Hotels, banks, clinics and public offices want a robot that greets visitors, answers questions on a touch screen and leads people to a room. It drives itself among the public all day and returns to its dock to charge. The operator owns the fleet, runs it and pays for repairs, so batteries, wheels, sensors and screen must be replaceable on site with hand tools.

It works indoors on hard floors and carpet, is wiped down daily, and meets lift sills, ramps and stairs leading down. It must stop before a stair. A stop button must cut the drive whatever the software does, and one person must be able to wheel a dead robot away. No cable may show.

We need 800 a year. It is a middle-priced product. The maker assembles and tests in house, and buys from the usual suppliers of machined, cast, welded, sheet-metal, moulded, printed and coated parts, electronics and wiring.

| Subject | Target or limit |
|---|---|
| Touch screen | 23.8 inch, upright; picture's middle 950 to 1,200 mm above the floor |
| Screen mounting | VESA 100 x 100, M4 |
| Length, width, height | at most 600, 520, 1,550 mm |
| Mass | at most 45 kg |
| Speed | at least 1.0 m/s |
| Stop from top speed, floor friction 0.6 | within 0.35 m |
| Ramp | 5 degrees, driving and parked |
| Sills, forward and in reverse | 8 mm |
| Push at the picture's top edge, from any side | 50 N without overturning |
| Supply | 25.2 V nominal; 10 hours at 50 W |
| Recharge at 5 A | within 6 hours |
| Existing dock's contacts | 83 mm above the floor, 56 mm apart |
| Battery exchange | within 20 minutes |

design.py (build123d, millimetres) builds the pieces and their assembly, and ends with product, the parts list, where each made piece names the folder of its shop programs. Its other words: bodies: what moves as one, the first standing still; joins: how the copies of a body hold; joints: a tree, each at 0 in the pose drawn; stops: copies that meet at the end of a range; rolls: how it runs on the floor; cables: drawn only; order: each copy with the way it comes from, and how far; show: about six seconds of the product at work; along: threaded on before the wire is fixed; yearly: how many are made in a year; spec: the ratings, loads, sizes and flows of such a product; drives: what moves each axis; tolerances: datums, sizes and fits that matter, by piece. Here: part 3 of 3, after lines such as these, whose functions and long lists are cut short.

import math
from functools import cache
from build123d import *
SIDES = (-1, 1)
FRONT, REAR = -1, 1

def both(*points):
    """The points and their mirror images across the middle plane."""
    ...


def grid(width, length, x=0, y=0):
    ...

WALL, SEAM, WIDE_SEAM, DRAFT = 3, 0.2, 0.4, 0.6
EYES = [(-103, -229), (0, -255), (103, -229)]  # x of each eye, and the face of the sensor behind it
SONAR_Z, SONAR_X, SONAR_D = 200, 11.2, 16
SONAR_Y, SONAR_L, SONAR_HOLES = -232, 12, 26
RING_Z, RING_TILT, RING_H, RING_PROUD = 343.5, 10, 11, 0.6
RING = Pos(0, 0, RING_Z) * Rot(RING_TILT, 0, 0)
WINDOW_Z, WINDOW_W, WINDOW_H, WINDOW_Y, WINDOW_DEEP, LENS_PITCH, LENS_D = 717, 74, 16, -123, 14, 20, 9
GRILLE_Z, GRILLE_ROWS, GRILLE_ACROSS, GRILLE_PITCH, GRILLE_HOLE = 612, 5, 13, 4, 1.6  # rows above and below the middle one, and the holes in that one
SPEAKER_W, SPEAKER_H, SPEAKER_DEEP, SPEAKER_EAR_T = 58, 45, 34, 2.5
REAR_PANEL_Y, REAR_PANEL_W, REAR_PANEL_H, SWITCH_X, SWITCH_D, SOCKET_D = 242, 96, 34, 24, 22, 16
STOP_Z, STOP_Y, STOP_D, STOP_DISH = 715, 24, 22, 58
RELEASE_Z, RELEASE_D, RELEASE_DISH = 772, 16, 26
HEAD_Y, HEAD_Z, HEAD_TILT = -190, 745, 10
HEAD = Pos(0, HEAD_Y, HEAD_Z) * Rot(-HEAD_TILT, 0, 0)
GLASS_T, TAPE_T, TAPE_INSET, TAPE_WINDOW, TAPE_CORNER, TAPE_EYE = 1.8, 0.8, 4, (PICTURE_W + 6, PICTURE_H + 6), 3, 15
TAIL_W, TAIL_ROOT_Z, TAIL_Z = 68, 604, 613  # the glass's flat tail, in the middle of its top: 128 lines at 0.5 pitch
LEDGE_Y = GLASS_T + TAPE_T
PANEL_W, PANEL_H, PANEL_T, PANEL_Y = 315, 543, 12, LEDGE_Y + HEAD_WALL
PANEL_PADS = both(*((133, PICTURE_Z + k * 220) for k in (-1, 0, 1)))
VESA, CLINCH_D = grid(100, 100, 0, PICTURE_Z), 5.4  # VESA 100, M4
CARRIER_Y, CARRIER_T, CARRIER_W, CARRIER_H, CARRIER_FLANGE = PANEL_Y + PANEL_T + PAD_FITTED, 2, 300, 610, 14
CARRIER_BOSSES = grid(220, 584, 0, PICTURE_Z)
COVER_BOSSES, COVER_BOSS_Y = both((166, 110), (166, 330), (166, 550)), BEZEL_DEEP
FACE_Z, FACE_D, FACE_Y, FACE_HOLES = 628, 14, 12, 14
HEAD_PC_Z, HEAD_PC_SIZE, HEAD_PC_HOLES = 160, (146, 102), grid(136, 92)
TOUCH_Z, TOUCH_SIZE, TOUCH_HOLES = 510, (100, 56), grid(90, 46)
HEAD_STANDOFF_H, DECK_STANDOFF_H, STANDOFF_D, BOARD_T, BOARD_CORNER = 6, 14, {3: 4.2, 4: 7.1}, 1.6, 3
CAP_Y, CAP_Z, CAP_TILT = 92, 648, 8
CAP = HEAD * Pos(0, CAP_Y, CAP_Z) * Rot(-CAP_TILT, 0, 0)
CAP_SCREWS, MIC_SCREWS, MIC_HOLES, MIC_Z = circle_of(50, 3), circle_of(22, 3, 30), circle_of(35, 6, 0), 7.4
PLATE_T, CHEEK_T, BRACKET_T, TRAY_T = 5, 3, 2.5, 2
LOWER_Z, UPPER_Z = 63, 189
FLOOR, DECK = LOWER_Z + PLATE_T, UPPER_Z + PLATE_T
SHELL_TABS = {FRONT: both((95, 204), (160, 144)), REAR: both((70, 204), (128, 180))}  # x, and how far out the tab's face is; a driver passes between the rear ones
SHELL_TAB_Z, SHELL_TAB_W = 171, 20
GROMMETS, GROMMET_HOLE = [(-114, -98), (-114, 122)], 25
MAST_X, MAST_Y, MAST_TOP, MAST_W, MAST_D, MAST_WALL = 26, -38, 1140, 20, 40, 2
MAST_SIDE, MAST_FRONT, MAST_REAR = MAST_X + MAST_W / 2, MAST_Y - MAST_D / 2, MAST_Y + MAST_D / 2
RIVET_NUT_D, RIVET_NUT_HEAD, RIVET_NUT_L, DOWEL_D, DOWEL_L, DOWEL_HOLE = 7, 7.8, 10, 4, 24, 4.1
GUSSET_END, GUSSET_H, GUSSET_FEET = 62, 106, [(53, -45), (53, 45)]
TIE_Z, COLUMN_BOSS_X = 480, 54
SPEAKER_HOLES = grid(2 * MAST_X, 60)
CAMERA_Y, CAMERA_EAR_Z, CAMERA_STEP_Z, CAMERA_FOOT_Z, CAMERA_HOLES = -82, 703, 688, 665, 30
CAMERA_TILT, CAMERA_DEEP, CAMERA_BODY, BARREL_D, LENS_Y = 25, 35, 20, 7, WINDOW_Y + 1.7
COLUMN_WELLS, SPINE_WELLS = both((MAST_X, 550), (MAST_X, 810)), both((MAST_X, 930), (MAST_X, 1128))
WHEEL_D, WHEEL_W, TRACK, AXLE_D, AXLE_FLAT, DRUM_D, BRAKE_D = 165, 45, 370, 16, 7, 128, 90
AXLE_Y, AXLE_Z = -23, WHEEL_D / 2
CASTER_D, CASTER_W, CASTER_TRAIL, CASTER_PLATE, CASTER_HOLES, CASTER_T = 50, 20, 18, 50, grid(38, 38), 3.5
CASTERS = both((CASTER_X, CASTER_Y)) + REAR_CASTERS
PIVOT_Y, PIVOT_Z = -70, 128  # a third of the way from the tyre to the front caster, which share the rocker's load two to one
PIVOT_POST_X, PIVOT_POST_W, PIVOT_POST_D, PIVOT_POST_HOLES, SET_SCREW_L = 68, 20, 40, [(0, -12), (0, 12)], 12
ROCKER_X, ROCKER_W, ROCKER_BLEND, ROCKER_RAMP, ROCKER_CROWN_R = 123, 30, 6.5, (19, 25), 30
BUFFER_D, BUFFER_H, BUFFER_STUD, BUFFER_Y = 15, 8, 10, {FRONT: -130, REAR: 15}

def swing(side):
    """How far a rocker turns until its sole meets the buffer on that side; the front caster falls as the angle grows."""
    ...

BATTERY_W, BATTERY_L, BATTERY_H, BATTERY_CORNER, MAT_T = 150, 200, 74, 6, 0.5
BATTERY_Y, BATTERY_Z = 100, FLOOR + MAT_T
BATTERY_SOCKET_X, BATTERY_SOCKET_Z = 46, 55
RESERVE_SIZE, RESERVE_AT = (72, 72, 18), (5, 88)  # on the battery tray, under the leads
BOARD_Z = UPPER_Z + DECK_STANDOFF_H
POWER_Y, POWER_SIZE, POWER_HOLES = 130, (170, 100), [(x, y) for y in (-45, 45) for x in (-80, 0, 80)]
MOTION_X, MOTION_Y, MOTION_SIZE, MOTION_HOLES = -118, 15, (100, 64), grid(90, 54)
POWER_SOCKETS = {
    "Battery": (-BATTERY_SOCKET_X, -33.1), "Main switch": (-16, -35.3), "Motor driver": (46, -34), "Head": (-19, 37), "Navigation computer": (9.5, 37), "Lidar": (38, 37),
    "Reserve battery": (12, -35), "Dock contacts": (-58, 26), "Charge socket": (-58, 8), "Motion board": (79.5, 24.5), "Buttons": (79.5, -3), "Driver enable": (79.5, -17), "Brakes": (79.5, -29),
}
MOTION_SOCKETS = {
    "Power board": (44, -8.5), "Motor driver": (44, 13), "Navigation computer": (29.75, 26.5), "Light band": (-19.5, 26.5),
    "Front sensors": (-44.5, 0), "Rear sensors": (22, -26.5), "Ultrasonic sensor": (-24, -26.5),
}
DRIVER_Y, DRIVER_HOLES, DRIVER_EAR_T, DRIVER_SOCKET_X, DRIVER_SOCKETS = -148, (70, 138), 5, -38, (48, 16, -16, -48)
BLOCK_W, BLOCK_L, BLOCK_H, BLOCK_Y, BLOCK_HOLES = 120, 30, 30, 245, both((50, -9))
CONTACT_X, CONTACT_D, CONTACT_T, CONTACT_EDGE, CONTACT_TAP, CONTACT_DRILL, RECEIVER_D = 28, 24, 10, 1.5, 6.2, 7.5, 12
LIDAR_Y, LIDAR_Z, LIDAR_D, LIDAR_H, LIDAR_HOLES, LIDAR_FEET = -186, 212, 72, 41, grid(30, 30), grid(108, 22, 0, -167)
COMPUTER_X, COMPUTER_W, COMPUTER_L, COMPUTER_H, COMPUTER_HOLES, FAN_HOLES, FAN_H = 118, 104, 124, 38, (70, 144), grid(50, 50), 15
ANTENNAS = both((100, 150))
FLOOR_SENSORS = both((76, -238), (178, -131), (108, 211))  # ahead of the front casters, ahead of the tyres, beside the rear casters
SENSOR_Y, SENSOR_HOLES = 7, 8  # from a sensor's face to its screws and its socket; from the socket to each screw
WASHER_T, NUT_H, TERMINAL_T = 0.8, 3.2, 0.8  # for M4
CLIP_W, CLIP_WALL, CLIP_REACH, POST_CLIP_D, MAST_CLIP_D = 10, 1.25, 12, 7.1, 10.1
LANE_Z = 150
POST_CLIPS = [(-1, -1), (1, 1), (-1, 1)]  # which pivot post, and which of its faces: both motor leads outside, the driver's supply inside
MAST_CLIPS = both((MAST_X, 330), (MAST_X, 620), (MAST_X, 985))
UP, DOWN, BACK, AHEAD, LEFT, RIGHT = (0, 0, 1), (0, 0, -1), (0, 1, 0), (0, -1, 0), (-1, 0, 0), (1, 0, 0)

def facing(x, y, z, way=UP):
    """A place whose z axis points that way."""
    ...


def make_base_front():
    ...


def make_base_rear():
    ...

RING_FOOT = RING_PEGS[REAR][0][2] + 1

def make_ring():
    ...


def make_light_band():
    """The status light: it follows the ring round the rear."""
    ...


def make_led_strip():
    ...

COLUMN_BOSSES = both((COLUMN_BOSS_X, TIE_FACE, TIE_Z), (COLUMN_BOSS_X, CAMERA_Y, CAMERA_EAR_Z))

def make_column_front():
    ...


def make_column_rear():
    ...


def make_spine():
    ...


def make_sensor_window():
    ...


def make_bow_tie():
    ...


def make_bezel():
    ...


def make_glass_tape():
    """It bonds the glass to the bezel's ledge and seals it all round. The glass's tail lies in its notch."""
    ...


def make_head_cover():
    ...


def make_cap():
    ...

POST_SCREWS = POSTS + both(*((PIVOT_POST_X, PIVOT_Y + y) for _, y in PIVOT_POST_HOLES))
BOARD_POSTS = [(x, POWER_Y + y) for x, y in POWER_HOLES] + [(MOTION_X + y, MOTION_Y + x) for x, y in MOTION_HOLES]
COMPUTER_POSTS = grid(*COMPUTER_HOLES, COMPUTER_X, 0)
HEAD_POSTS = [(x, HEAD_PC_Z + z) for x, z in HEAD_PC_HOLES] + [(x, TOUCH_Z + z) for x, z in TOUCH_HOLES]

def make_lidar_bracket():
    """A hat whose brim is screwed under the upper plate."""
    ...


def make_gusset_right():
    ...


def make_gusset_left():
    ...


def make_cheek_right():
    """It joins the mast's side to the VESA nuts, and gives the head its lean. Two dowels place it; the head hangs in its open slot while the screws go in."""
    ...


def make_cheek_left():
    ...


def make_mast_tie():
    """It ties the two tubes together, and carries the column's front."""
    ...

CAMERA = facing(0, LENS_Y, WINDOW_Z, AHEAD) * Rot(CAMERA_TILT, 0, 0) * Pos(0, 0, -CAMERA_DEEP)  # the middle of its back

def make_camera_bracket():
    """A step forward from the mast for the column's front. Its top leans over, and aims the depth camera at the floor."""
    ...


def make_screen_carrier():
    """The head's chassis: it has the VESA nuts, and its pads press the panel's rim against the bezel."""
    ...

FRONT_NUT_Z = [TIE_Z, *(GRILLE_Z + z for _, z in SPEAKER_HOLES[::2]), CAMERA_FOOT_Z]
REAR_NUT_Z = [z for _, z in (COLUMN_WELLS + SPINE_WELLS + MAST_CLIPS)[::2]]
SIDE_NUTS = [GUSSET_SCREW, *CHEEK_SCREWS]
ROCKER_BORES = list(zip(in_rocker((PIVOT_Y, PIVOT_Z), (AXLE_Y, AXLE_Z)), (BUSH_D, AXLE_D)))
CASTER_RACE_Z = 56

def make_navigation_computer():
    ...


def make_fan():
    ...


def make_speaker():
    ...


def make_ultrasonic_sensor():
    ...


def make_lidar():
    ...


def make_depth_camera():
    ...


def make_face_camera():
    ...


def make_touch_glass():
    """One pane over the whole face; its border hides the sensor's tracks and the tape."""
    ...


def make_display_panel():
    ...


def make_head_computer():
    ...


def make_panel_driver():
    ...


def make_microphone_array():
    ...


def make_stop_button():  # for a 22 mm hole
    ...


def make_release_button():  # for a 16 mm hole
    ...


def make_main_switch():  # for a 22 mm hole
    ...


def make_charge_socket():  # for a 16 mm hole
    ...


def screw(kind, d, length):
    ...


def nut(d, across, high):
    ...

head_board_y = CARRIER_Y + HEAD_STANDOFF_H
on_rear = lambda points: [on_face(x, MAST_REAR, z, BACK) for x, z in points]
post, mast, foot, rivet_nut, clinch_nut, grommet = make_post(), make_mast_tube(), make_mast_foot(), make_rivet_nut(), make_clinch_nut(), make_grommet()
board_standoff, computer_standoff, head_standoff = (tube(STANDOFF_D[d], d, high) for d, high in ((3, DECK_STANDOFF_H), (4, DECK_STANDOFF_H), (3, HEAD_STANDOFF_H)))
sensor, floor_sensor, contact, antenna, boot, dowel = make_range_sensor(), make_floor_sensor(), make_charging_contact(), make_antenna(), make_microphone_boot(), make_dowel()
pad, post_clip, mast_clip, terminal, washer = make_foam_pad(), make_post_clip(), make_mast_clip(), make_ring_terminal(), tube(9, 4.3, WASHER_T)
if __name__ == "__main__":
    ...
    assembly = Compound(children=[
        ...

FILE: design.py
        Pos(0, 0, DECK) * make_gusset_left(),  # Gusset left-1
        Pos(0, 0, DECK) * make_gusset_right(),  # Gusset right-1
        *[Pos(x, y, DECK + BRACKET_T) * screw("ISO7380", 5, 8) for x, y in both(*GUSSET_FEET)],  # Gusset screw, thread lock
        facing(0, MAST_FRONT, TIE_Z, AHEAD) * make_mast_tie(),  # Mast tie-1
        Pos(0, 0, WINDOW_Z) * make_camera_bracket(),  # Camera bracket-1
        CAMERA * make_depth_camera(),  # Depth camera-1
        *[CAMERA * facing(s * CAMERA_HOLES, 0, -BRACKET_T, DOWN) * screw("ISO4762", 3, 8) for s in SIDES],  # Depth camera screw
        HEAD * make_cheek_left(),  # Cheek left-1
        HEAD * make_cheek_right(),  # Cheek right-1
        Pos(0, 0, UPPER_Z) * make_lidar_bracket(),  # Lidar bracket-1
        Pos(0, LIDAR_Y, LIDAR_Z) * make_lidar(),  # Lidar-1
        *[facing(x, LIDAR_Y + y, LIDAR_Z - BRACKET_T, DOWN) * screw("ISO4762", 3, 8) for x, y in LIDAR_HOLES],  # Lidar screw
        *[facing(x, y, UPPER_Z - BRACKET_T, DOWN) * screw("ISO7380", 4, 8) for x, y in LIDAR_FEET],  # Lidar bracket screw
        *[Pos(x, y, UPPER_Z) * computer_standoff for x, y in COMPUTER_POSTS],  # Computer standoff
        Pos(COMPUTER_X, 0, BOARD_Z) * make_navigation_computer(),  # Navigation computer-1
        *[Pos(x, y, BOARD_Z + 2) * screw("ISO7380", 4, 8) for x, y in COMPUTER_POSTS],  # Computer screw
        Pos(COMPUTER_X, 0, BOARD_Z + COMPUTER_H) * make_fan(),  # Fan-1
        *[Pos(COMPUTER_X + x, y, BOARD_Z + COMPUTER_H + FAN_H) * screw("ISO7380", 4, 20) for x, y in FAN_HOLES],  # Fan screw
        facing(0, MAST_FRONT, GRILLE_Z, AHEAD) * make_speaker(),  # Speaker-1
        *[facing(x, MAST_FRONT - SPEAKER_EAR_T, GRILLE_Z + z, AHEAD) * screw("ISO7380", 5, 12) for x, z in SPEAKER_HOLES],  # Speaker screw
        *[Pos(x, y, DECK) * antenna for x, y in ANTENNAS],  # Antenna
        make_base_front(),  # Base front shell-1
        *[facing(x, PLATE_T - y, SHELL_TAB_Z, BACK) * screw("TAPPING", 3.9, 16) for x, y in SHELL_TABS[FRONT]],  # Base front screw
        facing(0, SONAR_Y + BOARD_T, SONAR_Z, AHEAD) * make_ultrasonic_sensor(),  # Ultrasonic sensor-1
        *[facing(s * SONAR_HOLES, SONAR_Y + BOARD_T, SONAR_Z, BACK) * screw("TAPPING", 2.2, 6.5) for s in SIDES],  # Ultrasonic sensor screw
        make_base_rear(),  # Base rear shell-1
        *[facing(x, y + WALL, SHELL_TAB_Z, BACK) * screw("ISO7380", 4, 8) for x, y in SHELL_TABS[REAR]],  # Base rear screw
        facing(-SWITCH_X, REAR_PANEL_Y, SHELL_TAB_Z, BACK) * make_main_switch(),  # Main switch-1
        facing(-SWITCH_X, REAR_PANEL_Y - WALL, SHELL_TAB_Z, AHEAD) * nut(SWITCH_D, 26, 4),  # Switch nut-1
        facing(SWITCH_X, REAR_PANEL_Y, SHELL_TAB_Z, BACK) * make_charge_socket(),  # Charge socket-1
        facing(SWITCH_X, REAR_PANEL_Y - WALL, SHELL_TAB_Z, AHEAD) * nut(SOCKET_D, 19, 3),  # Socket nut-1
        RING * make_ring(),  # Ring-1
        RING * make_light_band(),  # Light band-1
        RING * make_led_strip(),  # LED strip-1
        make_column_front(),  # Column front shell-1
        *[facing(x, y + BRACKET_T, z, BACK) * screw("TAPPING", 3.9, 16) for x, y, z in COLUMN_BOSSES],  # Column front screw
        make_sensor_window(),  # Sensor window-1
        make_bow_tie(),  # Bow tie-1
        make_column_rear(),  # Column rear shell-1
        facing(0, STOP_Y, STOP_Z, BACK) * make_stop_button(),  # Emergency stop button-1
        facing(0, STOP_Y - WALL, STOP_Z, AHEAD) * nut(STOP_D, 26, 4),  # Switch nut-2
        facing(0, STOP_Y, RELEASE_Z, BACK) * make_release_button(),  # Brake release button-1
        facing(0, STOP_Y - WALL, RELEASE_Z, AHEAD) * nut(RELEASE_D, 19, 3),  # Socket nut-2
        make_spine(),  # Spine cover-1
        *[place * Pos(0, 0, WALL) * screw("ISO7380", 5, 12) for place in on_rear(COLUMN_WELLS + SPINE_WELLS)],  # Rear shell screw
        CAP * make_cap(),  # Cap-1
        *[CAP * facing(x, y, -WALL, DOWN) * screw("TAPPING", 2.9, 9.5) for x, y in CAP_SCREWS],  # Cap screw
        CAP * Pos(0, 0, MIC_Z) * make_microphone_array(),  # Microphone array-1
        *[CAP * Pos(x, y, MIC_Z + BOARD_T) * boot for x, y in MIC_HOLES],  # Microphone boot
        *[CAP * facing(x, y, MIC_Z, DOWN) * screw("TAPPING", 2.2, 6.5) for x, y in MIC_SCREWS],  # Microphone screw
        HEAD * make_bezel(),  # Bezel-1
        HEAD * facing(0, LEDGE_Y, 0, AHEAD) * make_glass_tape(),  # Glass tape-1
        HEAD * make_touch_glass(),  # Touch glass-1
        HEAD * make_display_panel(),  # Display panel-1
        HEAD * Pos(0, 0, FACE_Z) * make_face_camera(),  # Face camera-1
        *[HEAD * facing(s * FACE_HOLES, FACE_Y + BOARD_T, FACE_Z, BACK) * screw("TAPPING", 2.2, 6.5) for s in SIDES],  # Face camera screw
        HEAD * Pos(0, CARRIER_Y, 0) * make_screen_carrier(),  # Screen carrier-1
        *[HEAD * facing(x, CARRIER_Y + CARRIER_T, z, BACK) * screw("TAPPING", 3.9, 16) for x, z in CARRIER_BOSSES],  # Carrier screw
        *[HEAD * facing(x, CARRIER_Y, z, BACK) * head_standoff for x, z in HEAD_POSTS],  # Carrier standoff
        *[HEAD * facing(x, CARRIER_Y, z, AHEAD) * clinch_nut for x, z in VESA],  # VESA nut
        *[HEAD * facing(x, CARRIER_Y, z, AHEAD) * pad for x, z in PANEL_PADS],  # Panel pad
        HEAD * facing(0, head_board_y, HEAD_PC_Z, BACK) * make_head_computer(),  # Head computer-1
        HEAD * facing(0, head_board_y, TOUCH_Z, BACK) * make_panel_driver(),  # Panel driver-1
        *[HEAD * facing(x, head_board_y + BOARD_T, z, BACK) * screw("ISO4762", 3, 6) for x, z in HEAD_POSTS],  # Head board screw
        HEAD * make_head_cover(),  # Head rear cover-1
        *[HEAD * facing(x, COVER_BOSS_Y + WALL, z, BACK) * screw("TAPPING", 3.9, 16) for x, z in COVER_BOSSES],  # Head cover screw
        *[HEAD * facing(x, CARRIER_Y + CARRIER_T + CHEEK_T, z, BACK) * screw("ISO4762", 4, 8) for x, z in VESA],  # VESA screw, thread lock
    ])


def named(piece, count, first=1):
    return [f"{piece}-{k}" for k in range(first, first + count)]


def made(name, material, finish, **more):
    return {name: {"folder": name.lower().replace(" ", "_"), "material": material, "finish": finish, **more}}


def bought(name, what, finish=None, grams=None, **more):
    return {name: {"bought": what, **({"finish": finish, "grams": grams} if finish else {}), **more}}


def thread(d, pitch, start, end, male=False):
    return {"male": male, "d": d, "pitch": pitch, "from": list(start), "to": list(end)}


def put(copies, way=UP, travel=60):
    return {"put": [copies] if isinstance(copies, str) else copies, "from": list(way), "travel": travel}


def group(name, *steps):
    return {"group": name, "steps": list(steps)}


WHITE, BLACK, GREY_STEEL, ZINC = "#f0f1f8 plastic", "#1d1d1f plastic", "dark grey paint", "zinc steel"
STEEL, SHEET, LIGHT_SHEET = "mild steel S235", "steel DC01", "aluminium 5052-H32"
HUB_MOTOR = "6.5 inch hub servo motor 24 V 150 W 7 N m with 1024-line encoder, Hall sensors and spring-applied brake 6 N m, 24 V 6 W"
CASTER = "50 mm polyurethane swivel caster with ball race"
LEAN, CAP_SLOPE, RING_SLOPE = (math.radians(v) for v in (HEAD_TILT, HEAD_TILT + CAP_TILT, RING_TILT))
HEAD_BACK, HEAD_AHEAD, HEAD_UP = (0, math.cos(LEAN), -math.sin(LEAN)), (0, -math.cos(LEAN), math.sin(LEAN)), (0, math.sin(LEAN), math.cos(LEAN))
CAMERA_AHEAD = (0, -math.cos(math.radians(CAMERA_TILT)), -math.sin(math.radians(CAMERA_TILT)))
CAP_DOWN = (0, -math.sin(CAP_SLOPE), -math.cos(CAP_SLOPE))
RING_UP = (0, -math.sin(RING_SLOPE), math.cos(RING_SLOPE))
DRIVES = [(1, "right", -1), (2, "left", 1)]  # copy, the robot's own side, sign of x
CORNERS = ["front right", "front left", "rear right", "rear left"]


def far(way, length):
    return [v * length for v in way]


def hub_parts(k, *parts):
    return [f"Hub motor {part}-{k}" for part in parts]


def caster_parts(k):
    return [f"Caster {part}-{k}" for part in ("plate", "fork", "wheel")]


def rocker_steps(k):
    outside = (SIDES[k - 1], 0, 0)
    return [
        group(f"rocker {k}", {"put": [f"Rocker-{k}"]}, put(f"Pivot bush-{2 * k - 1}", LEFT, 20), put(f"Pivot bush-{2 * k}", RIGHT, 20)),
        put(f"@rocker {k}", outside, 100),
        put(f"Pivot washer-{k}", outside, 20),
        put(f"Pivot screw, thread lock-{k}", outside, 30),
        put(f"Outrigger-{k}", DOWN),
        put(named("Outrigger screw, thread lock", 2, 2 * k - 1), DOWN),
        put(caster_parts(k), DOWN),
        put(named("Front caster screw, thread lock", 4, 4 * k - 3), DOWN),
        put(hub_parts(k, "stator", "encoder", "rotor", "cover", "brake", "brake disc") + named("Hub motor bearing", 2, 2 * k - 1) + [f"Tyre-{k}"], outside, 100),
        put(f"Axle clamp-{k}", DOWN),
        put(named("Clamp screw, thread lock", 4, 4 * k - 3), DOWN),
    ]


def tube_nuts(k):
    """The rivet nuts in the front, the rear and the outer side of tube k."""
    front, rear = 2 * len(FRONT_NUT_Z), 2 * len(REAR_NUT_Z)
    nuts = named("Rivet nut", front + rear + 2 * len(SIDE_NUTS))
    return nuts[k - 1:front:2], nuts[front + k - 1:front + rear:2], nuts[front + rear + (k - 1) * len(SIDE_NUTS):][:len(SIDE_NUTS)]


def tube_steps(k):
    front, rear, side = tube_nuts(k)
    return group(f"tube {k}", {"put": [f"Mast tube-{k}"]}, put(front, AHEAD, 20), put(rear, BACK, 20), put(side + named("Cheek dowel", 2, 2 * k - 1), (SIDES[k - 1], 0, 0), 30))


def lead(d, *corners, finish="black rubber", start_on="frame", riding=0):
    """A cable along straight runs, bent to more than three diameters at each corner. Its first points ride on start_on."""
    corners = [Vector(c) for c in corners]
    ways = [(b - a).normalized() for a, b in zip(corners, corners[1:])]
    points = [(corners[0], ways[0])]
    for corner, before, after in zip(corners[1:], ways, ways[1:]):
        cut = 3.1 * d * math.tan(math.radians(before.get_angle(after)) / 2)
        points += [(corner - before * cut, before), (corner + after * cut, after)]
    points.append((corners[-1], ways[-1]))
    return {"d": d, "finish": finish, "through": [[start_on if k < riding else "frame", [round(v, 2) for v in at], [round(v, 3) for v in way]] for k, (at, way) in enumerate(points)]}


def power(socket, top, y=0):
    """Out of an upright socket on the power board, which is turned half round, and up to the height of the lead's run."""
    u, v = POWER_SOCKETS[socket]
    return [(-u, POWER_Y - v + y, z) for z in (PLUG_Z, top)]


def power_edge(socket, out, y, z):
    """Out of a lying socket at the power board's rear edge, back to y and down to z; out: how far the pin is from the socket's middle, outward."""
    u, v = POWER_SOCKETS[socket]
    return [(-u - math.copysign(1, u) * out, *at) for at in ((POWER_Y - v + 8, PLUG_Z), (y, PLUG_Z), (y, z))]


def motion(socket, top, y=0):
    """Out of a socket on the motion board, which is turned a quarter round."""
    u, v = MOTION_SOCKETS[socket]
    return [(MOTION_X - v, MOTION_Y + u + y, z) for z in (PLUG_Z, top)]


def computer(x, z, back):
    """Out of a socket in the navigation computer's rear face."""
    return [(COMPUTER_X + x, COMPUTER_L / 2 + y, BOARD_Z + z) for y in (3, back)]


def driver(socket, top, y=0):
    """Down into a socket on the motor driver."""
    return [(DRIVER_SOCKET_X, DRIVER_Y + DRIVER_SOCKETS[socket] + y, z) for z in (top, FLOOR + 36)]

def plug(sensor, side, top):
    """Up out of a sensor's plug; the loom comes and goes side by side."""
    return [(sensor[0] + side * 1.4, sensor[1] + SENSOR_Y, z) for z in (FLOOR - 1.5, top)]


def front_loom(*way_up):
    """One finished loom with a three-way plug for each sensor. It loops from plug to plug, high over both rockers, and goes on from the last."""
    sensors = sorted(EYES + FLOOR_SENSORS[:4], reverse=True)
    tops = [142, *[82] * (len(sensors) - 3), 142]
    hops = [lead(2.5, *plug(a, -1, top), *plug(b, 1, top)[::-1], finish=GREY) for a, b, top in zip(sensors, sensors[1:], tops)]
    return [*hops, lead(2.5, *plug(sensors[-1], -1, 165), *way_up, finish=GREY)]


def brake_lead(side):
    """From a brake's back, over the rocker's tail and up under the upper plate."""
    return [(side * x, AXLE_Y + 26, z) for x, z in ((ROCKER_X + ROCKER_W / 2 + 6, AXLE_Z + 32), (100, AXLE_Z + 32), (100, 172))]


def through_deck(grommet, x, y, low, high):
    return [(GROMMETS[grommet][0] + x, GROMMETS[grommet][1] + y, z) for z in (low, high)]


def up_mast(side, row, low, high):
    """One of two cables through the clips behind the mast."""
    return [(side * (MAST_X - CLIP_REACH), MAST_REAR + CLIP_WALL + MAST_CLIP_D / 2 + row * 2.5, z) for z in (low, high)]


def head(*points):
    return [(HEAD * Pos(*p)).position for p in points]


RED, GREY, YELLOW = "#b81f1f rubber", "#8a8d92 rubber", "#d8b020 rubber"
POLES = [(1, RED), (-1, "black rubber")]
PLUG_Z, TERMINAL_Y = BOARD_Z + BOARD_T + 4, BLOCK_Y - BLOCK_L / 2 - WASHER_T - NUT_H - 2
CLIP_RISE, HEAD_LANE = PIVOT_POST_W / 2 + CLIP_WALL + POST_CLIP_D / 2, CARRIER_Y + HEAD_STANDOFF_H + BOARD_T + 3.5
MOTOR_LANE, SUPPLY_LANE = PIVOT_POST_X + CLIP_RISE, CLIP_RISE - PIVOT_POST_X
BATTERY_PLUG = (BATTERY_SOCKET_X, BATTERY_Y + BATTERY_L / 2 + 7, BATTERY_Z + BATTERY_SOCKET_Z)

product = {
    "name": "Mobile digital service robot with touch screen",
    "yearly": 800,
    "pieces": {
        **made("Skirt front", "ABS", "#29292b plastic"),
        **made("Skirt rear", "ABS", "#29292b plastic"),
        **made("Base front shell", "ABS", WHITE),
        **made("Base rear shell", "ABS", WHITE),
        **made("Ring", "ABS", "satin chrome"),
        **made("Light band", "PC", "#a6f0f6 plastic"),
        **made("Column front shell", "ABS", WHITE),
        **made("Column rear shell", "ABS", WHITE),
        **made("Spine cover", "ABS", WHITE),
        **made("Sensor window", "PC", "#2c2c2e plastic"),
        **made("Bow tie", "ABS", BLACK),
        **made("Bezel", "PC-ABS", BLACK),
        **made("Head rear cover", "PC-ABS", BLACK),
        **made("Cap", "ABS", "#cfd0d6 plastic"),
        **made("Lower plate", STEEL, GREY_STEEL),
        **made("Upper plate", STEEL, GREY_STEEL),
        **made("Axle clamp", STEEL, ZINC),
        **{name: piece for n in ("Gusset left", "Gusset right", "Battery retainer") for name, piece in made(n, SHEET, ZINC).items()},
        **{name: piece for n in ("Battery tray", "Lidar bracket", "Cheek left", "Cheek right", "Mast tie", "Camera bracket", "Screen carrier") for name, piece in made(n, LIGHT_SHEET, "aluminium").items()},
        **made("Post", "aluminium 6063-T6", "aluminium"),
        **made("Mast tube", "aluminium 6063-T6", "aluminium"),
        **made("Mast foot", "aluminium 6061-T6", "aluminium"),
        **made("Pivot post", "aluminium 6061-T6", "aluminium"),
        **made("Rocker", "aluminium 6061-T6", "aluminium"),
        **made("Outrigger", "aluminium 6061-T6", "aluminium"),
        **made("Pivot shaft", "steel C45", "blackened steel"),
        **made("Battery mat", "PC", BLACK),
        **made("Battery pad", "foam", "black foam", folder="foam_pad"),
        **made("Panel pad", "foam", "black foam", folder="foam_pad"),
        **made("Glass tape", "foam", "#1d1d1f foam"),
        **made("Microphone boot", "silicone", "black rubber"),
        **made("Balance weight", STEEL, ZINC),
        **made("Contact block", "acetal (POM)", BLACK),
        **made("Charging contact", "brass C360", "nickel"),
        **made("Power board", "FR4", "green"),
        **made("Motion board", "FR4", "green"),
        **bought("Hub motor stator", HUB_MOTOR, "steel", 1350, material="steel"),
        **bought("Hub motor encoder", HUB_MOTOR, "green plastic", 15),
        **bought("Hub motor bearing", HUB_MOTOR, "steel", 39, material="steel"),
        **bought("Hub motor rotor", HUB_MOTOR, "black paint", 900, material="steel"),
        **bought("Hub motor cover", HUB_MOTOR, "black paint", 115, material="aluminium"),
        **bought("Hub motor brake", HUB_MOTOR, ZINC, 420, material="steel"),
        **bought("Hub motor brake disc", HUB_MOTOR, "steel", 60, material="steel"),
        **bought("Tyre", HUB_MOTOR, "black rubber", 430, material="rubber"),
        **bought("Caster plate", CASTER, ZINC, 80, material="steel"),
        **bought("Caster fork", CASTER, ZINC, 55, material="steel"),
        **bought("Caster wheel", CASTER, "dark grey plastic", 45, material="polyurethane"),
        **bought("Pivot bush", "flanged wrapped plain bush, steel with PTFE lining, 16 x 18 x 12", "tin", 6, material="steel"),
        **bought("Pivot washer", "large washer DIN 9021 M8, 24 x 8.4 x 2", ZINC, 6, material="steel"),
        **bought("Buffer", "rubber buffer 15 x 8, 55 Shore A, with M4 x 10 stud", "black rubber", 4, material="rubber", threads=[thread(4, 0.7, (0, 0, 0), (0, 0, -BUFFER_STUD), True)]),
        **bought("Rivet nut", "knurled rivet nut M5 with small countersunk head", ZINC, 1.5, material="steel", threads=[thread(5, 0.8, (0, 0, -4), (0, 0, -RIVET_NUT_L))]),
        **bought("Grommet", "rubber grommet for a 25 mm hole", "black rubber", 2, material="rubber"),
        **bought("Post clip", "nylon P-clip for a 7 mm bundle, M5", BLACK, 1, material="PA6"),
        **bought("Mast clip", "nylon P-clip for a 10 mm bundle, M5", BLACK, 1, material="PA6"),
        **bought("Ring terminal", "crimp ring terminal M4, 2.5 mm2", "tin", 1, material="copper"),
        **bought("Battery", "lithium-ion battery pack 25.2 V 20 Ah with protection board and thermistor", "#2456a8 plastic", 3900),
        **bought("Reserve battery", "lithium primary battery pack 24 V 1.4 Ah, eight CR123A cells, with fuse and lead", "#2456a8 plastic", 145),
        **bought("Motor driver", "two-channel hub servo driver 24 V 15 A (30 A peak) with CAN and enable input", "black paint", 450, material="aluminium",
                 threads=[thread(4, 0.7, (x, y, 0), (x, y, DRIVER_EAR_T)) for x, y in grid(*DRIVER_HOLES)]),
        **bought("Navigation computer", "navigation computer 12 V 10 W with heat sink and Wi-Fi", "aluminium", 650, material="aluminium", threads=[thread(4, 0.7, (x, y, COMPUTER_H), (x, y, COMPUTER_H - 8)) for x, y in FAN_HOLES]),
        **bought("Fan", "fan 60 x 15, 12 V 1 W", BLACK, 35),
        **bought("Speaker", "boxed loudspeaker 8 ohm 5 W with foam gasket", BLACK, 130),
        **bought("Antenna", "Wi-Fi antenna with M6 stud", BLACK, 18, threads=[thread(6, 1, (0, 0, 0), (0, 0, -PLATE_T - 2), True)]),
        **bought("Lidar", "lidar scanner, 40 m, 5 V 2 W", "#0c0c0d plastic", 190, threads=[thread(3, 0.5, (x, y, 0), (x, y, 7)) for x, y in LIDAR_HOLES]),
        **bought("Range sensor", "infrared range sensor 5 V 0.1 W with keyed three-way socket", "#050505 plastic", 5),
        **bought("Floor sensor", "infrared floor-drop sensor 5 V 0.1 W with keyed three-way socket", "#050505 plastic", 5),
        **bought("Ultrasonic sensor", "ultrasonic range module, 40 kHz, 5 V 0.1 W", "#c9cbd2 plastic", 9),
        **bought("Dock receiver", "infrared dock receiver, M12 barrel, 5 V 0.01 W", "#3a0a0a plastic", 4, threads=[thread(RECEIVER_D, 1, (0, 0, 0), (0, 0, -BLOCK_L), True)]),
        **bought("Depth camera", "depth camera, USB, 5 V 2 W", "#050507 plastic", 70, threads=[thread(3, 0.5, (x, y, 0), (x, y, 7)) for x, y in both((CAMERA_HOLES, 0))]),
        **bought("Face camera", "face camera module, USB, 5 V 0.7 W", "#44464c plastic", 8),
        **bought("Touch glass", "capacitive touch glass, 23.8 inch, toughened", "clear", 1030, material="glass"),
        **bought("Display panel", "23.8 inch LCD panel 1920 x 1080, 12 V 14 W", "#93cdf7 plastic", 2700),
        **bought("Head computer", "Android computer board 12 V 7 W with heat sink and amplifier", "#1c5a36 plastic", 170),
        **bought("Panel driver", "backlight driver and touch controller board 12 V 1 W", "#1c5a36 plastic", 35),
        **bought("Microphone array", "six-microphone array, USB, 5 V 0.5 W", "#1c5a36 plastic", 22),
        **bought("LED strip", "flexible addressable LED strip 5 V 2 W", "white plastic", 8),
        **bought("Emergency stop button", "latching emergency stop button 22 mm, two NC contacts, 24 V 3 A", "#c81e1e plastic", 45, threads=[thread(STOP_D, 1, (0, 0, 0), (0, 0, -14), True)]),
        **bought("Brake release button", "momentary push button 16 mm, one NO contact, 36 V 2 A", "#d8b020 plastic", 12, threads=[thread(RELEASE_D, 1, (0, 0, 0), (0, 0, -12), True)]),
        **bought("Main switch", "latching main switch 22 mm, 30 V 20 A", "stainless steel", 40, threads=[thread(SWITCH_D, 1, (0, 0, 0), (0, 0, -14), True)]),
        **bought("Charge socket", "GX16 charge socket, three pins, 30 V 7 A", "nickel", 15, threads=[thread(SOCKET_D, 1, (0, 0, 0), (0, 0, -12), True)]),
        **bought("Switch nut", "panel nut M22 x 1", "nickel", 5, material="brass", threads=[thread(SWITCH_D, 1, (0, 0, 0), (0, 0, 4))]),
        **bought("Socket nut", "panel nut M16 x 1", "nickel", 3, material="brass", threads=[thread(SOCKET_D, 1, (0, 0, 0), (0, 0, 3))]),
        **{name: {"bought": what} for what, names in {
            "ISO7380 M5x8": ["Rear caster screw, thread lock", "Gusset screw, thread lock", "Post clip screw"],
            "ISO7380 M5x12": ["Front caster screw, thread lock", "Bracket screw, thread lock", "Cheek screw, thread lock", "Speaker screw", "Mast clip screw", "Rear shell screw"],
            "ISO7380 M5x16": ["Mast screw, thread lock"],
            "ISO7380 M8x16": ["Pivot screw, thread lock"],
            "ISO7380 M4x6": ["Tray screw, thread lock"],
            "ISO7380 M4x8": ["Retainer screw", "Lidar bracket screw", "Computer screw", "Base rear screw"],
            "ISO7380 M4x10": ["Skirt screw", "Driver screw, thread lock"],
            "ISO7380 M4x20": ["Fan screw"],
            "ISO4762 M3x6": ["Board screw", "Head board screw"],
            "ISO4762 M3x8": ["Sensor screw", "Depth camera screw", "Lidar screw"],
            "ISO4762 M4x8": ["VESA screw, thread lock"],
            "ISO4762 M4x35": ["Block screw"],
            "ISO7045 M4x40": ["Contact screw"],
            "ISO4762 M5x20": ["Clamp screw, thread lock"],
            "ISO4762 M6x16": ["Post screw, thread lock", "Foot screw, thread lock", "Weight screw, thread lock"],
            "ISO4762 M6x35": ["Outrigger screw, thread lock"],
            "ISO4026 M6x12": ["Shaft set screw, thread lock"],
            "TAPPING 3.9x16": ["Base front screw", "Column front screw", "Carrier screw", "Head cover screw"],
            "TAPPING 2.9x9.5": ["Cap screw"],
            "TAPPING 2.2x6.5": ["Microphone screw", "Face camera screw", "Ultrasonic sensor screw"],
            "ISO7089 M4": ["Skirt washer", "Contact washer"],
            "ISO4032 M4": ["Contact nut"],
            "ISO2338 4x24": ["Cheek dowel"],
            "CLINCH M4": ["VESA nut"],
            "STANDOFF M3x6": ["Carrier standoff"],
            "STANDOFF M3x14": ["Board standoff"],
            "STANDOFF M4x14": ["Computer standoff"],
        }.items() for name in names},
    },
    "bodies": {
        "frame": ["Lower plate-1"],
        **{f"{side} rocker": [
            *(f"{n}-{k}" for n in ("Rocker", "Outrigger", "Caster plate", "Axle clamp")), *hub_parts(k, "stator", "encoder", "brake"),
            *(copy for n, count in (("Pivot bush", 2), ("Outrigger screw, thread lock", 2), ("Front caster screw, thread lock", 4), ("Clamp screw, thread lock", 4)) for copy in named(n, count, count * (k - 1) + 1)),
        ] for k, side, _ in DRIVES},
        **{f"{side} wheel": [f"{n}-{k}" for n in ("Hub motor rotor", "Hub motor cover", "Hub motor brake disc", "Tyre")] + named("Hub motor bearing", 2, 2 * k - 1) for k, side, _ in DRIVES},
        **{f"{corner} caster {part}": [f"Caster {part}-{k}"] for k, corner in enumerate(CORNERS, 1) for part in ("fork", "wheel")},
    },
    "joins": [
        *([bush, f"Rocker-{k}", "press"] for k in (1, 2) for bush in named("Pivot bush", 2, 2 * k - 1)),
        *([dowel, f"Mast tube-{k}", "press"] for k in (1, 2) for dowel in named("Cheek dowel", 2, 2 * k - 1)),
        # The rivet nuts are upset behind the tube's wall, standoffs and nuts clinch themselves into the sheet, and the boots are stretched over their seats
        *([nut, f"Mast tube-{k}", "crimp"] for k in (1, 2) for nuts in tube_nuts(k) for nut in nuts),
        *([standoff, "Upper plate-1", "press"] for standoff in named("Board standoff", len(BOARD_POSTS)) + named("Computer standoff", 4)),
        *([part, "Screen carrier-1", "press"] for part in named("Carrier standoff", 8) + named("VESA nut", 4)),
        *([boot, "Microphone array-1", "press"] for boot in named("Microphone boot", 6)),
        ["Glass tape-1", "Bezel-1", "glue"],
        ["Touch glass-1", "Glass tape-1", "glue"],
        ["Light band-1", "Ring-1", "glue"],
        ["Sensor window-1", "Column front shell-1", "glue"],
        ["Bow tie-1", "Column front shell-1", "glue"],
        # These are held by double-sided tape
        ["Battery mat-1", "Lower plate-1", "glue"],
        ["Battery pad-1", "Battery tray-1", "glue"],
        *([pad, "Battery retainer-1", "glue"] for pad in named("Battery pad", 2, 2)),
        *([pad, "Screen carrier-1", "glue"] for pad in named("Panel pad", 6)),
        ["LED strip-1", "Light band-1", "glue"],
        ["Reserve battery-1", "Battery tray-1", "glue"],  # hook-and-loop tape
    ],
    "joints": [
        *({"name": f"{side} suspension", "type": "hinge", "on": "frame", "moves": f"{side} rocker", "at": [s * ROCKER_X, PIVOT_Y, PIVOT_Z], "axis": [1, 0, 0], "range": [swing(REAR), swing(FRONT)]} for _, side, s in DRIVES),
        *({"name": f"{side} wheel", "type": "hinge", "on": f"{side} rocker", "moves": f"{side} wheel", "at": [s * TRACK / 2, AXLE_Y, AXLE_Z], "axis": [1, 0, 0]} for _, side, s in DRIVES),
        *({"name": f"{corner} caster swivel", "type": "hinge", "on": carrier, "moves": f"{corner} caster fork", "at": [x, y, CASTER_RACE_Z], "axis": [0, 0, 1]}
          for corner, (x, y), carrier in zip(CORNERS, CASTERS, ("right rocker", "left rocker", "frame", "frame"))),
        *({"name": f"{corner} caster wheel", "type": "hinge", "on": f"{corner} caster fork", "moves": f"{corner} caster wheel", "at": [x, y + CASTER_TRAIL, CASTER_D / 2], "axis": [1, 0, 0]} for corner, (x, y) in zip(CORNERS, CASTERS)),
    ],
    # Each rocker shares its load between a tyre and a front caster, whatever the floor's shape: 222 N on the tyres, 98 N on the front casters, 89 N on the rear ones.
    # The tyres rise 10 mm over a sill or a ramp's crest without meeting a buffer, and push the casters over 10 mm at a friction of 0.6. Sills are taken forward, at 0.6 m/s at most.
    "stops": [{"joint": f"{side} suspension", "at": swing(end), "between": [f"Rocker-{k}", f"Buffer-{k + 1 + end}"]} for k, side, _ in DRIVES for end in (FRONT, REAR)],
    # 1.2 m/s is 834 degrees a second. The controller starts at 1 m/s2 at most. Rated torque stops it in 0.21 m where the tyres' friction is 1, and in 0.3 m at 0.6.
    # The brakes close whenever the robot stands or loses power: 145 N. While the button above the stop button is held they are open, and the robot is wheeled by its column.
    # Steps: the depth camera sees the floor from 0.47 m ahead of the front casters, and full speed takes 0.12 m to react and 0.3 m at most to stop.
    #   Where it has not seen the floor (out of a turn, in glare) the limit is 0.3 m/s, which stops in 35 mm; the front floor sensors lead the wheels by 77 mm or more.
    #   In reverse the limit is 0.2 m/s, which stops in 20 mm; the rear floor sensors lead by 36 mm.
    "drives": [{"joint": f"{side} wheel", "by": [f"Hub motor stator-{k}", f"Hub motor rotor-{k}"], "rated": 7, "peak": 14, "speed": 834, "brake": True} for k, side, _ in DRIVES],
    # Supply: battery, 25.2 V 20 Ah (29.4 V when full) -> 20 A fuse -> main switch -> system rail, 16 A. From that rail, on the power board:
    #   drive rail, 25.2 V 12 A (20 A for seconds), through the relay to the motor driver
    #   stop rail, 25.2 V 0.6 A, through the stop button and three switches to the driver's enable input, to both brakes and to the driver's precharge
    #   head rail, 12 V 2 A: head computer, which feeds panel driver, panel, glass, face camera, microphones and speaker
    #   base rail, 12 V 1.5 A: navigation computer, which feeds fan and depth camera
    #   5 V, 1 A: lidar and motion board, which feeds range, floor and ultrasonic sensors, dock receiver and light band
    # All three converters stop when the battery falls to 21.2 V, and start again at 22.8 V.
    # Stop button: one contact lies in the feed of the relay's coil, the other in the stop rail. Either stops the drive at once, whatever the software does.
    #   The motion board precharges the driver for a second, reads the drive rail, closes the relay only when that is full, and finds a welded contact.
    #   Relay, driver's enable input and brakes drop together; what the motors then still give goes back to the battery through a diode.
    # Brake release: battery through a diode, and reserve battery through two in series -> 750 mA resettable fuse -> release button -> brakes. It works with the stop button pressed, the main switch off, a fuse blown, after the cut-off, or from the charger.
    # Charging: 5 A from the contacts or the socket, through a pair of diodes each and a 7.5 A fuse; a bleeder keeps each input dead without a charger. The charger's plug grounds the socket's third pin, which holds relay, driver and brakes off.
    #   A minute after a charger starts to feed either input, when the robot has settled on the contacts and both computers have shut down, the power board switches all three converters off until the charging current first falls to 0.5 A. They also start when the charger is taken away.
    # Each hub motor's phases, Hall sensors and encoder share one cable to a channel of the driver; its brake has a lead of its own to the power board. A cable with several cores is one line
    "cables": [
        *(lead(3.5, *power_edge("Battery", 3.6 * p, 220, BATTERY_PLUG[2]), (BATTERY_PLUG[0] + 3.6 * p, *BATTERY_PLUG[1:]), finish=colour) for p, colour in POLES),
        lead(3, *power_edge("Reserve battery", 0, 197, 155), (-12, RESERVE_AT[1] + RESERVE_SIZE[1] / 2 - 1, 155), finish=RED),
        # The rear shell's leads lie in loops over the battery, so that it stands off while they are plugged
        *(lead(3.5, *power_edge("Main switch", 2.5 * p, 199, SHELL_TAB_Z), (13 + 2.5 * p, 110 - 2.5 * p, SHELL_TAB_Z), *((-SWITCH_X - 3 * p, y, SHELL_TAB_Z) for y in (110 - 2.5 * p, 213)), finish=RED) for p in SIDES),
        lead(5, *((x, y, SHELL_TAB_Z) for x, y in ((SWITCH_X, 225), (SWITCH_X, 120), (106, 178))), (106, 178, 246), *power("Charge socket", 246)[::-1]),
        *(lead(3.5, *power_edge("Motor driver", 3.6 * p, 203, z), (SUPPLY_LANE, 150, z), (SUPPLY_LANE, PIVOT_Y - 12, z), *driver(0, z, -3.6 * p), finish=colour) for p, colour in POLES for z in [LANE_Z + 1.76 * p]),
        *(lead(7, (s * (TRACK / 2 - 10), AXLE_Y, AXLE_Z), (s * MOTOR_LANE, AXLE_Y, AXLE_Z), *((s * MOTOR_LANE, y, LANE_Z) for y in (AXLE_Y, DRIVER_Y + DRIVER_SOCKETS[k])), *driver(k, LANE_Z),
               start_on=f"{side} rocker", riding=5) for k, side, s in DRIVES),
        *(lead(3, *brake_lead(s), (4 * s - 98, 100, 172), *through_deck(1, 2 + 3 * s, -6, 172, 238 - 2 * s), *power("Brakes", 238 - 2 * s, -2.5 * s)[::-1], finish=YELLOW, start_on=f"{side} rocker", riding=3) for _, side, s in DRIVES),
        lead(3, *power("Driver enable", 233), *through_deck(1, 7, 1, 162, 233)[::-1], (DRIVER_SOCKET_X, 60, 162), *driver(3, 162, 5), finish=YELLOW),
        lead(3, (-CONTACT_X, TERMINAL_Y, 97), (-CONTACT_X, TERMINAL_Y, 109), (92, 212, 109), (97, 188, 130), (97, 188, 231), *power("Dock contacts", 231, 4)[::-1], finish=RED),
        lead(3, (CONTACT_X, TERMINAL_Y, 97), (CONTACT_X, TERMINAL_Y, 115), (86, 208, 115), (88, 192, 136), (88, 192, 236), *power("Dock contacts", 236, -4)[::-1]),
        lead(5, *power("Buttons", 250), (-14, 30, 268), *up_mast(-1, 1, 268, 660), (-2, -36, 690), (-2, -36, STOP_Z), (-2, -9, STOP_Z), finish=YELLOW),
        lead(3, (4, -9, STOP_Z), (4, -22, STOP_Z), (2, -22, RELEASE_Z), (2, STOP_Y - 23, RELEASE_Z), finish=YELLOW),  # two of its six cores go on to the release button
        lead(5, *power("Head", 243), *up_mast(1, -1, 243, 1013), *head((0, HEAD_LANE, 290), (0, HEAD_LANE, 203))),
        lead(4, *power("Navigation computer", 234), (14, 82, 234), (70, 88, 228), *computer(18, 14, 44)[::-1]),
        lead(3, *power("Lidar", 226), (-12.5, 45, 220), (-12.5, 10, 204), (-12.5, -75, 204), (-24, -128, 218), (-13.5, -153, 218)),
        lead(5, *power("Motion board", 238), *motion("Power board", 238)[::-1], finish=GREY),
        lead(3, *motion("Motor driver", 226), (-130, -50, 226), *through_deck(0, -4, -4, 168, 226)[::-1], *driver(3, 168, -5), finish=GREY),  # CAN
        lead(3, *motion("Navigation computer", 232), (-100, 28, 232), (-80, 28, 232), (-50, 70, 230), (70, 76, 222), *computer(0, 14, 26)[::-1], finish=GREY),
        lead(3, *motion("Light band", 236), (-60, 60, 335), (RING * Pos(0, 141, -5.5)).position, finish=GREY),
        *front_loom(*through_deck(0, -4, 4, 165, 222), *motion("Front sensors", 222)[::-1]),
        # The rear floor sensors and the dock receiver have a branch each, clear of the battery's way
        *(lead(2.5, *plug(sensor, 0, 100), (s * 104, 160, 180), *through_deck(1, 2 * s - 1, 7, 180, 246 + 2 * s), *motion("Rear sensors", 246 + 2 * s, 3 - 1.3 * s)[::-1], finish=GREY) for s, sensor in zip(SIDES, FLOOR_SENSORS[4:])),
        lead(3, (0, 231, 83), (0, 215, 83), (-86, 212, 83), (-98, 186, 100), *through_deck(1, -7, 2, 140, 254), (-86, 80, 254), *motion("Rear sensors", 254, -3)[::-1], finish=GREY),
        lead(3, *((0, y, z) for y, z in ((SONAR_Y + 7, SONAR_Z), (-205, SONAR_Z), (-205, 140), (-175, 140), (-175, 200), (-130, 200))), (-80, -60, 214), *motion("Ultrasonic sensor", 226)[::-1], finish=GREY),
        lead(3, (13.5, -153, 218), (24, -128, 218), (12.5, -75, 204), (12.5, 40, 204), (30, 72, 214), *computer(-18, 14, 15)[::-1], finish=GREY),  # lidar data
        lead(5, *computer(-18, 24, 25), (58, 68, 276), (14, 30, 268), *up_mast(1, 1, 268, 1024), *head((4, 50, 306), (22, HEAD_LANE, 270), (22, HEAD_LANE, 203)), finish="#2d62b8 rubber"),  # network
        lead(5, *computer(0, 24, 36), (40, 72, 252), (-14, 20, 252), *up_mast(-1, -1, 252, 640), (-4, -48, 665), *((CAMERA * Pos(0, 0, z)).position for z in (-48, 1))),  # depth camera
        lead(2.5, *((COMPUTER_X + 18, y, BOARD_Z + COMPUTER_H + 7) for y in (29, COMPUTER_L / 2 + 14)), *computer(18, 24, 14)[::-1]),  # fan
        lead(2, (109, 150, 198), (158, 100, 210), *computer(40, 22, 18)[::-1]),  # antennas
        lead(2, (-91, 150, 198), (-70, 135, 198), (-70, 76, 198), (50, 76, 198), (62, 68, 226), *computer(-40, 22, 12)[::-1]),
        lead(3, (0, MAST_FRONT - 1, GRILLE_Z), (0, -44, GRILLE_Z), (9, -40, 650), (9, -40, 770), *up_mast(-1, 0, 850, 1013), *head((-8, 50, 306), (-18, HEAD_LANE, 270), (-18, HEAD_LANE, 203))),  # speaker
        lead(4, *head((-44, HEAD_LANE, 203), (-44, HEAD_LANE, 430), (-30, HEAD_LANE, 470), (-30, HEAD_LANE, 487)), finish=GREY),  # panel driver
        lead(2, *head((0, HEAD_LANE, 487), (0, HEAD_LANE, 432), (0, PANEL_Y + PANEL_T - 1, 432)), finish=GREY),  # panel and backlight
        # The glass's flat tail lies in the tape's notch, and is threaded through the bezel's slot as the glass is laid on
        lead(0.2, *head(*((0, y, z) for y, z in ((GLASS_T, TAIL_ROOT_Z), (GLASS_T + TAPE_T / 2, TAIL_ROOT_Z + 2), (GLASS_T + TAPE_T / 2, TAIL_Z), (HEAD_LANE - 2, TAIL_Z), (HEAD_LANE - 2, 533)))), finish=BLACK),
        lead(3, *head((0, FACE_Y + 1, 622), (0, 36, 622), (44, 36, 560), (44, 36, 250), (44, HEAD_LANE, 225), (44, HEAD_LANE, 203))),  # face camera
        # The microphones' lead has a loop, so that the spine stands off while it is plugged
        lead(3, *head((-26, HEAD_LANE, 203), (-26, HEAD_LANE, 320), (0, HEAD_LANE, 385), (0, 56, 410), (0, 56, 590), (36, 74, 590), (36, 74, 470), (0, CAP_Y, 470), (0, CAP_Y, CAP_Z + MIC_Z - 3))),
    ],
    # It also steers and turns on the spot, by the difference of the two wheels' speeds
    "rolls": {"along": [0, -1, 0], "wheels": [[f"{side} wheel", f"Tyre-{k}"] for k, side, _ in DRIVES] + [[f"{corner} caster wheel", f"Caster wheel-{k}"] for k, corner in enumerate(CORNERS, 1)]},
    # Service: the base's rear shell draws off rearward, its slots leaving the ring's pegs; both boards, their plugs and the fuses then lie open on the upper plate.
    # With rear skirt, contact block and retainer off too, the battery slides out of its tray, and the reserve battery pulls off the tray's top. Each floor and range sensor is unplugged and comes out downward.
    # The front skirt, screwed from below, pulls off forward; driver and lidar then come out, and the base's front shell draws off along the ring's slope.
    # A wheel pulls out of its rocker once its clamp is off.
    # Under the spine cover the head's leads are unplugged and its two lower screws taken out; it then lifts off its cheeks.
    "order": [
        {"put": ["Lower plate-1"]},
        put(named("Range sensor", 3) + named("Floor sensor", 6), DOWN),
        put(named("Sensor screw", 18), DOWN),
        put(named("Buffer", 4), UP, 20),
        put(named("Post", 2) + named("Pivot post", 2), UP, 120),
        put("Pivot shaft-1", RIGHT, 380),
        put(named("Post screw, thread lock", len(POST_SCREWS)), DOWN),
        put(named("Shaft set screw, thread lock", 2), AHEAD, 20),
        *(put(caster_parts(k), DOWN) for k in (3, 4)),
        put(named("Rear caster screw, thread lock", 8), DOWN),
        put("Balance weight-1", DOWN),
        put(named("Weight screw, thread lock", 2)),
        *(put(f"{piece}-{k}", (face, 0, 0), 20) for k, (_, face) in enumerate(POST_CLIPS, 1) for piece in ("Post clip", "Post clip screw")),
        {"put": ["Motor driver-1"], "path": [[0, 0, 10], [0, -200, 0]]},
        put(named("Driver screw, thread lock", 4), DOWN),
        put("Battery mat-1", UP, 130),
        group("tray", {"put": ["Battery tray-1"]}, put("Battery pad-1", BACK, 20)),
        put("@tray", UP, 130),
        put(named("Tray screw, thread lock", 4)),
        *rocker_steps(1),
        *rocker_steps(2),
        group(
            "deck",
            {"put": ["Upper plate-1"]},
            put(named("Board standoff", len(BOARD_POSTS)) + named("Computer standoff", 4), DOWN, 20),
            put(named("Grommet", 2), UP, 20),
            put(named("Mast foot", 2)),
            put(named("Foot screw, thread lock", 4), DOWN),
            group("lidar", {"put": ["Lidar bracket-1"]}, put("Lidar-1"), put(named("Lidar screw", 4), DOWN)),
            put("@lidar", DOWN, 70),
            put(named("Lidar bracket screw", 4), DOWN),
        ),
        put("@deck", UP, 100),
        put(named("Post screw, thread lock", len(POST_SCREWS), len(POST_SCREWS) + 1)),
        tube_steps(1),
        put("@tube 1"),
        tube_steps(2),
        put("@tube 2"),
        *({"put": [f"Gusset {side}-1"], "path": [[0, 0, 10], [90 * s, 0, 180]]} for side, s in (("left", -1), ("right", 1))),
        put([*named("Mast screw, thread lock", 2), "Bracket screw, thread lock-1"], LEFT),
        put([*named("Mast screw, thread lock", 2, 3), "Bracket screw, thread lock-2"], RIGHT),
        put(named("Gusset screw, thread lock", 4)),
        group("depth camera", {"put": ["Camera bracket-1"]}, put("Depth camera-1", CAMERA_AHEAD), put(named("Depth camera screw", 2), far(CAMERA_AHEAD, -1))),
        put("@depth camera", AHEAD),
        put(["Mast tie-1", "Speaker-1"], AHEAD),
        put(named("Bracket screw, thread lock", 4, 3) + named("Speaker screw", 4), AHEAD),
        put("Cheek left-1", LEFT),
        put("Cheek right-1", RIGHT),
        put(named("Cheek screw, thread lock", 2), LEFT),
        put(named("Cheek screw, thread lock", 2, 3), RIGHT),
        put(named("Mast clip", len(MAST_CLIPS)), BACK),
        put(named("Mast clip screw", len(MAST_CLIPS)), BACK),
        put(["Power board-1", "Motion board-1", "Navigation computer-1", *named("Antenna", 2)]),
        put("Fan-1"),
        put(named("Board screw", len(BOARD_POSTS)) + named("Computer screw", 4) + named("Fan screw", 4)),
        group("base front", {"put": ["Base front shell-1"]}, put("Ultrasonic sensor-1", BACK), put(named("Ultrasonic sensor screw", 2), BACK)),
        {"put": ["@base front"], "path": [[0, 0, 26], [0, -300, 0]]},
        put(named("Base front screw", 4), BACK, 420),
        put("Skirt front-1", AHEAD, 300),
        put(named("Skirt washer", 4), DOWN, 20),
        put(named("Skirt screw", 4), DOWN, 20),
        group("ring", {"put": ["Light band-1"]}, put("LED strip-1", far(RING_UP, -1), 20), put("Ring-1", RING_UP, 20)),
        {"put": ["@ring"], "path": [far(RING_UP, RING_FOOT), [0, 0, 850]]},
        group("column front", {"put": ["Column front shell-1"]}, put("Sensor window-1", BACK), put("Bow tie-1", AHEAD)),
        put("@column front", AHEAD, 200),
        put(named("Column front screw", 4), BACK),
        group(
            "head",
            {"put": ["Bezel-1"]},
            put("Glass tape-1", HEAD_AHEAD),
            put("Touch glass-1", HEAD_AHEAD),
            put(["Display panel-1", "Face camera-1"], HEAD_BACK),
            put(named("Face camera screw", 2), HEAD_BACK),
            group(
                "carrier",
                {"put": ["Screen carrier-1"]},
                put(named("Carrier standoff", 8) + named("VESA nut", 4) + named("Panel pad", 6), HEAD_AHEAD, 20),
                put(["Head computer-1", "Panel driver-1"], HEAD_BACK),
                put(named("Head board screw", 8), HEAD_BACK),
            ),
            put("@carrier", HEAD_BACK),
            put(named("Carrier screw", 4), HEAD_BACK),
            put("Head rear cover-1", HEAD_BACK),
            put(named("Head cover screw", 6) + named("VESA screw, thread lock", 2, 3), HEAD_BACK),
        ),
        {"put": ["@head"], "path": [far(HEAD_UP, 22), far(HEAD_AHEAD, 150)]},
        put(named("VESA screw, thread lock", 2), HEAD_BACK),
        group("column rear", {"put": ["Column rear shell-1"]}, put(["Emergency stop button-1", "Brake release button-1"], BACK), put(["Switch nut-2", "Socket nut-2"], AHEAD)),
        put("@column rear", (0, math.cos(RING_SLOPE), math.sin(RING_SLOPE)), 300),
        group(
            "spine",
            {"put": ["Cap-1"]},
            group("microphones", {"put": ["Microphone array-1"]}, put(named("Microphone boot", 6), far(CAP_DOWN, -1), 20)),
            put("@microphones", CAP_DOWN),
            put(named("Microphone screw", 3), CAP_DOWN),
            put("Spine cover-1", CAP_DOWN),
            put(named("Cap screw", 3), CAP_DOWN),
        ),
        put("@spine", BACK, 250),
        put(named("Rear shell screw", 8), BACK, 130),
        {"put": ["Reserve battery-1"], "path": [[0, 0, 3], [0, 280, 0]]},
        put("Battery-1", BACK, 280),
        group("retainer", {"put": ["Battery retainer-1"]}, put("Battery pad-2", AHEAD, 20), put("Battery pad-3", DOWN, 20)),
        put("@retainer", BACK, 100),
        put(named("Retainer screw", 2)),

        group(
            "contacts",
            {"put": ["Contact block-1"]},
            put(named("Charging contact", 2) + ["Dock receiver-1"], BACK),
            *(step for k in (1, 2) for step in (
                group(f"stud {k}", {"put": [f"Contact screw-{k}"]}, *(put(f"{piece}-{k}", BACK, 45) for piece in ("Ring terminal", "Contact nut", "Contact washer"))),
                put(f"@stud {k}", AHEAD),
            )),
        ),
        put("@contacts", BACK),
        put(named("Block screw", 2)),
        put("Skirt rear-1", BACK, 300),
        put(named("Skirt washer", 4, 5), UP, 20),
        put(named("Skirt screw", 4, 5), UP, 20),
        group(
            "base rear",
            {"put": ["Base rear shell-1"]},
            put(["Main switch-1", "Charge socket-1"], BACK),
            put(["Switch nut-1", "Socket nut-1"], AHEAD, 40),
        ),
        put("@base rear", BACK, 300),
        put(named("Base rear screw", 4), BACK),
    ],
    "show": [
        {"move": {"roll": 700}, "seconds": 2},
        {"light": True, "seconds": 1},
        {"move": {"roll": 620, **{f"{corner} caster swivel": 180 for corner in CORNERS}}, "seconds": 1},
        {"move": {"roll": 0}, "seconds": 2},
    ],
    "tolerances": {
        "Rocker": {
            "general": "ISO 2768-mK",
            "datums": [[ROCKER_W / 2, -15, 0], [0, 0, 0]],
            "features": [{"at": [0, y, z], "d": d, "size": "H7"} for (y, z), d in ROCKER_BORES],
        },
    },
    "spec": {"size": [470, 540, 1405], "grams": 40000, "volts": 25.2, "watts": 50, "run_hours": 10, "mates": [["Screen carrier-1", "VESA 100"]]},
}
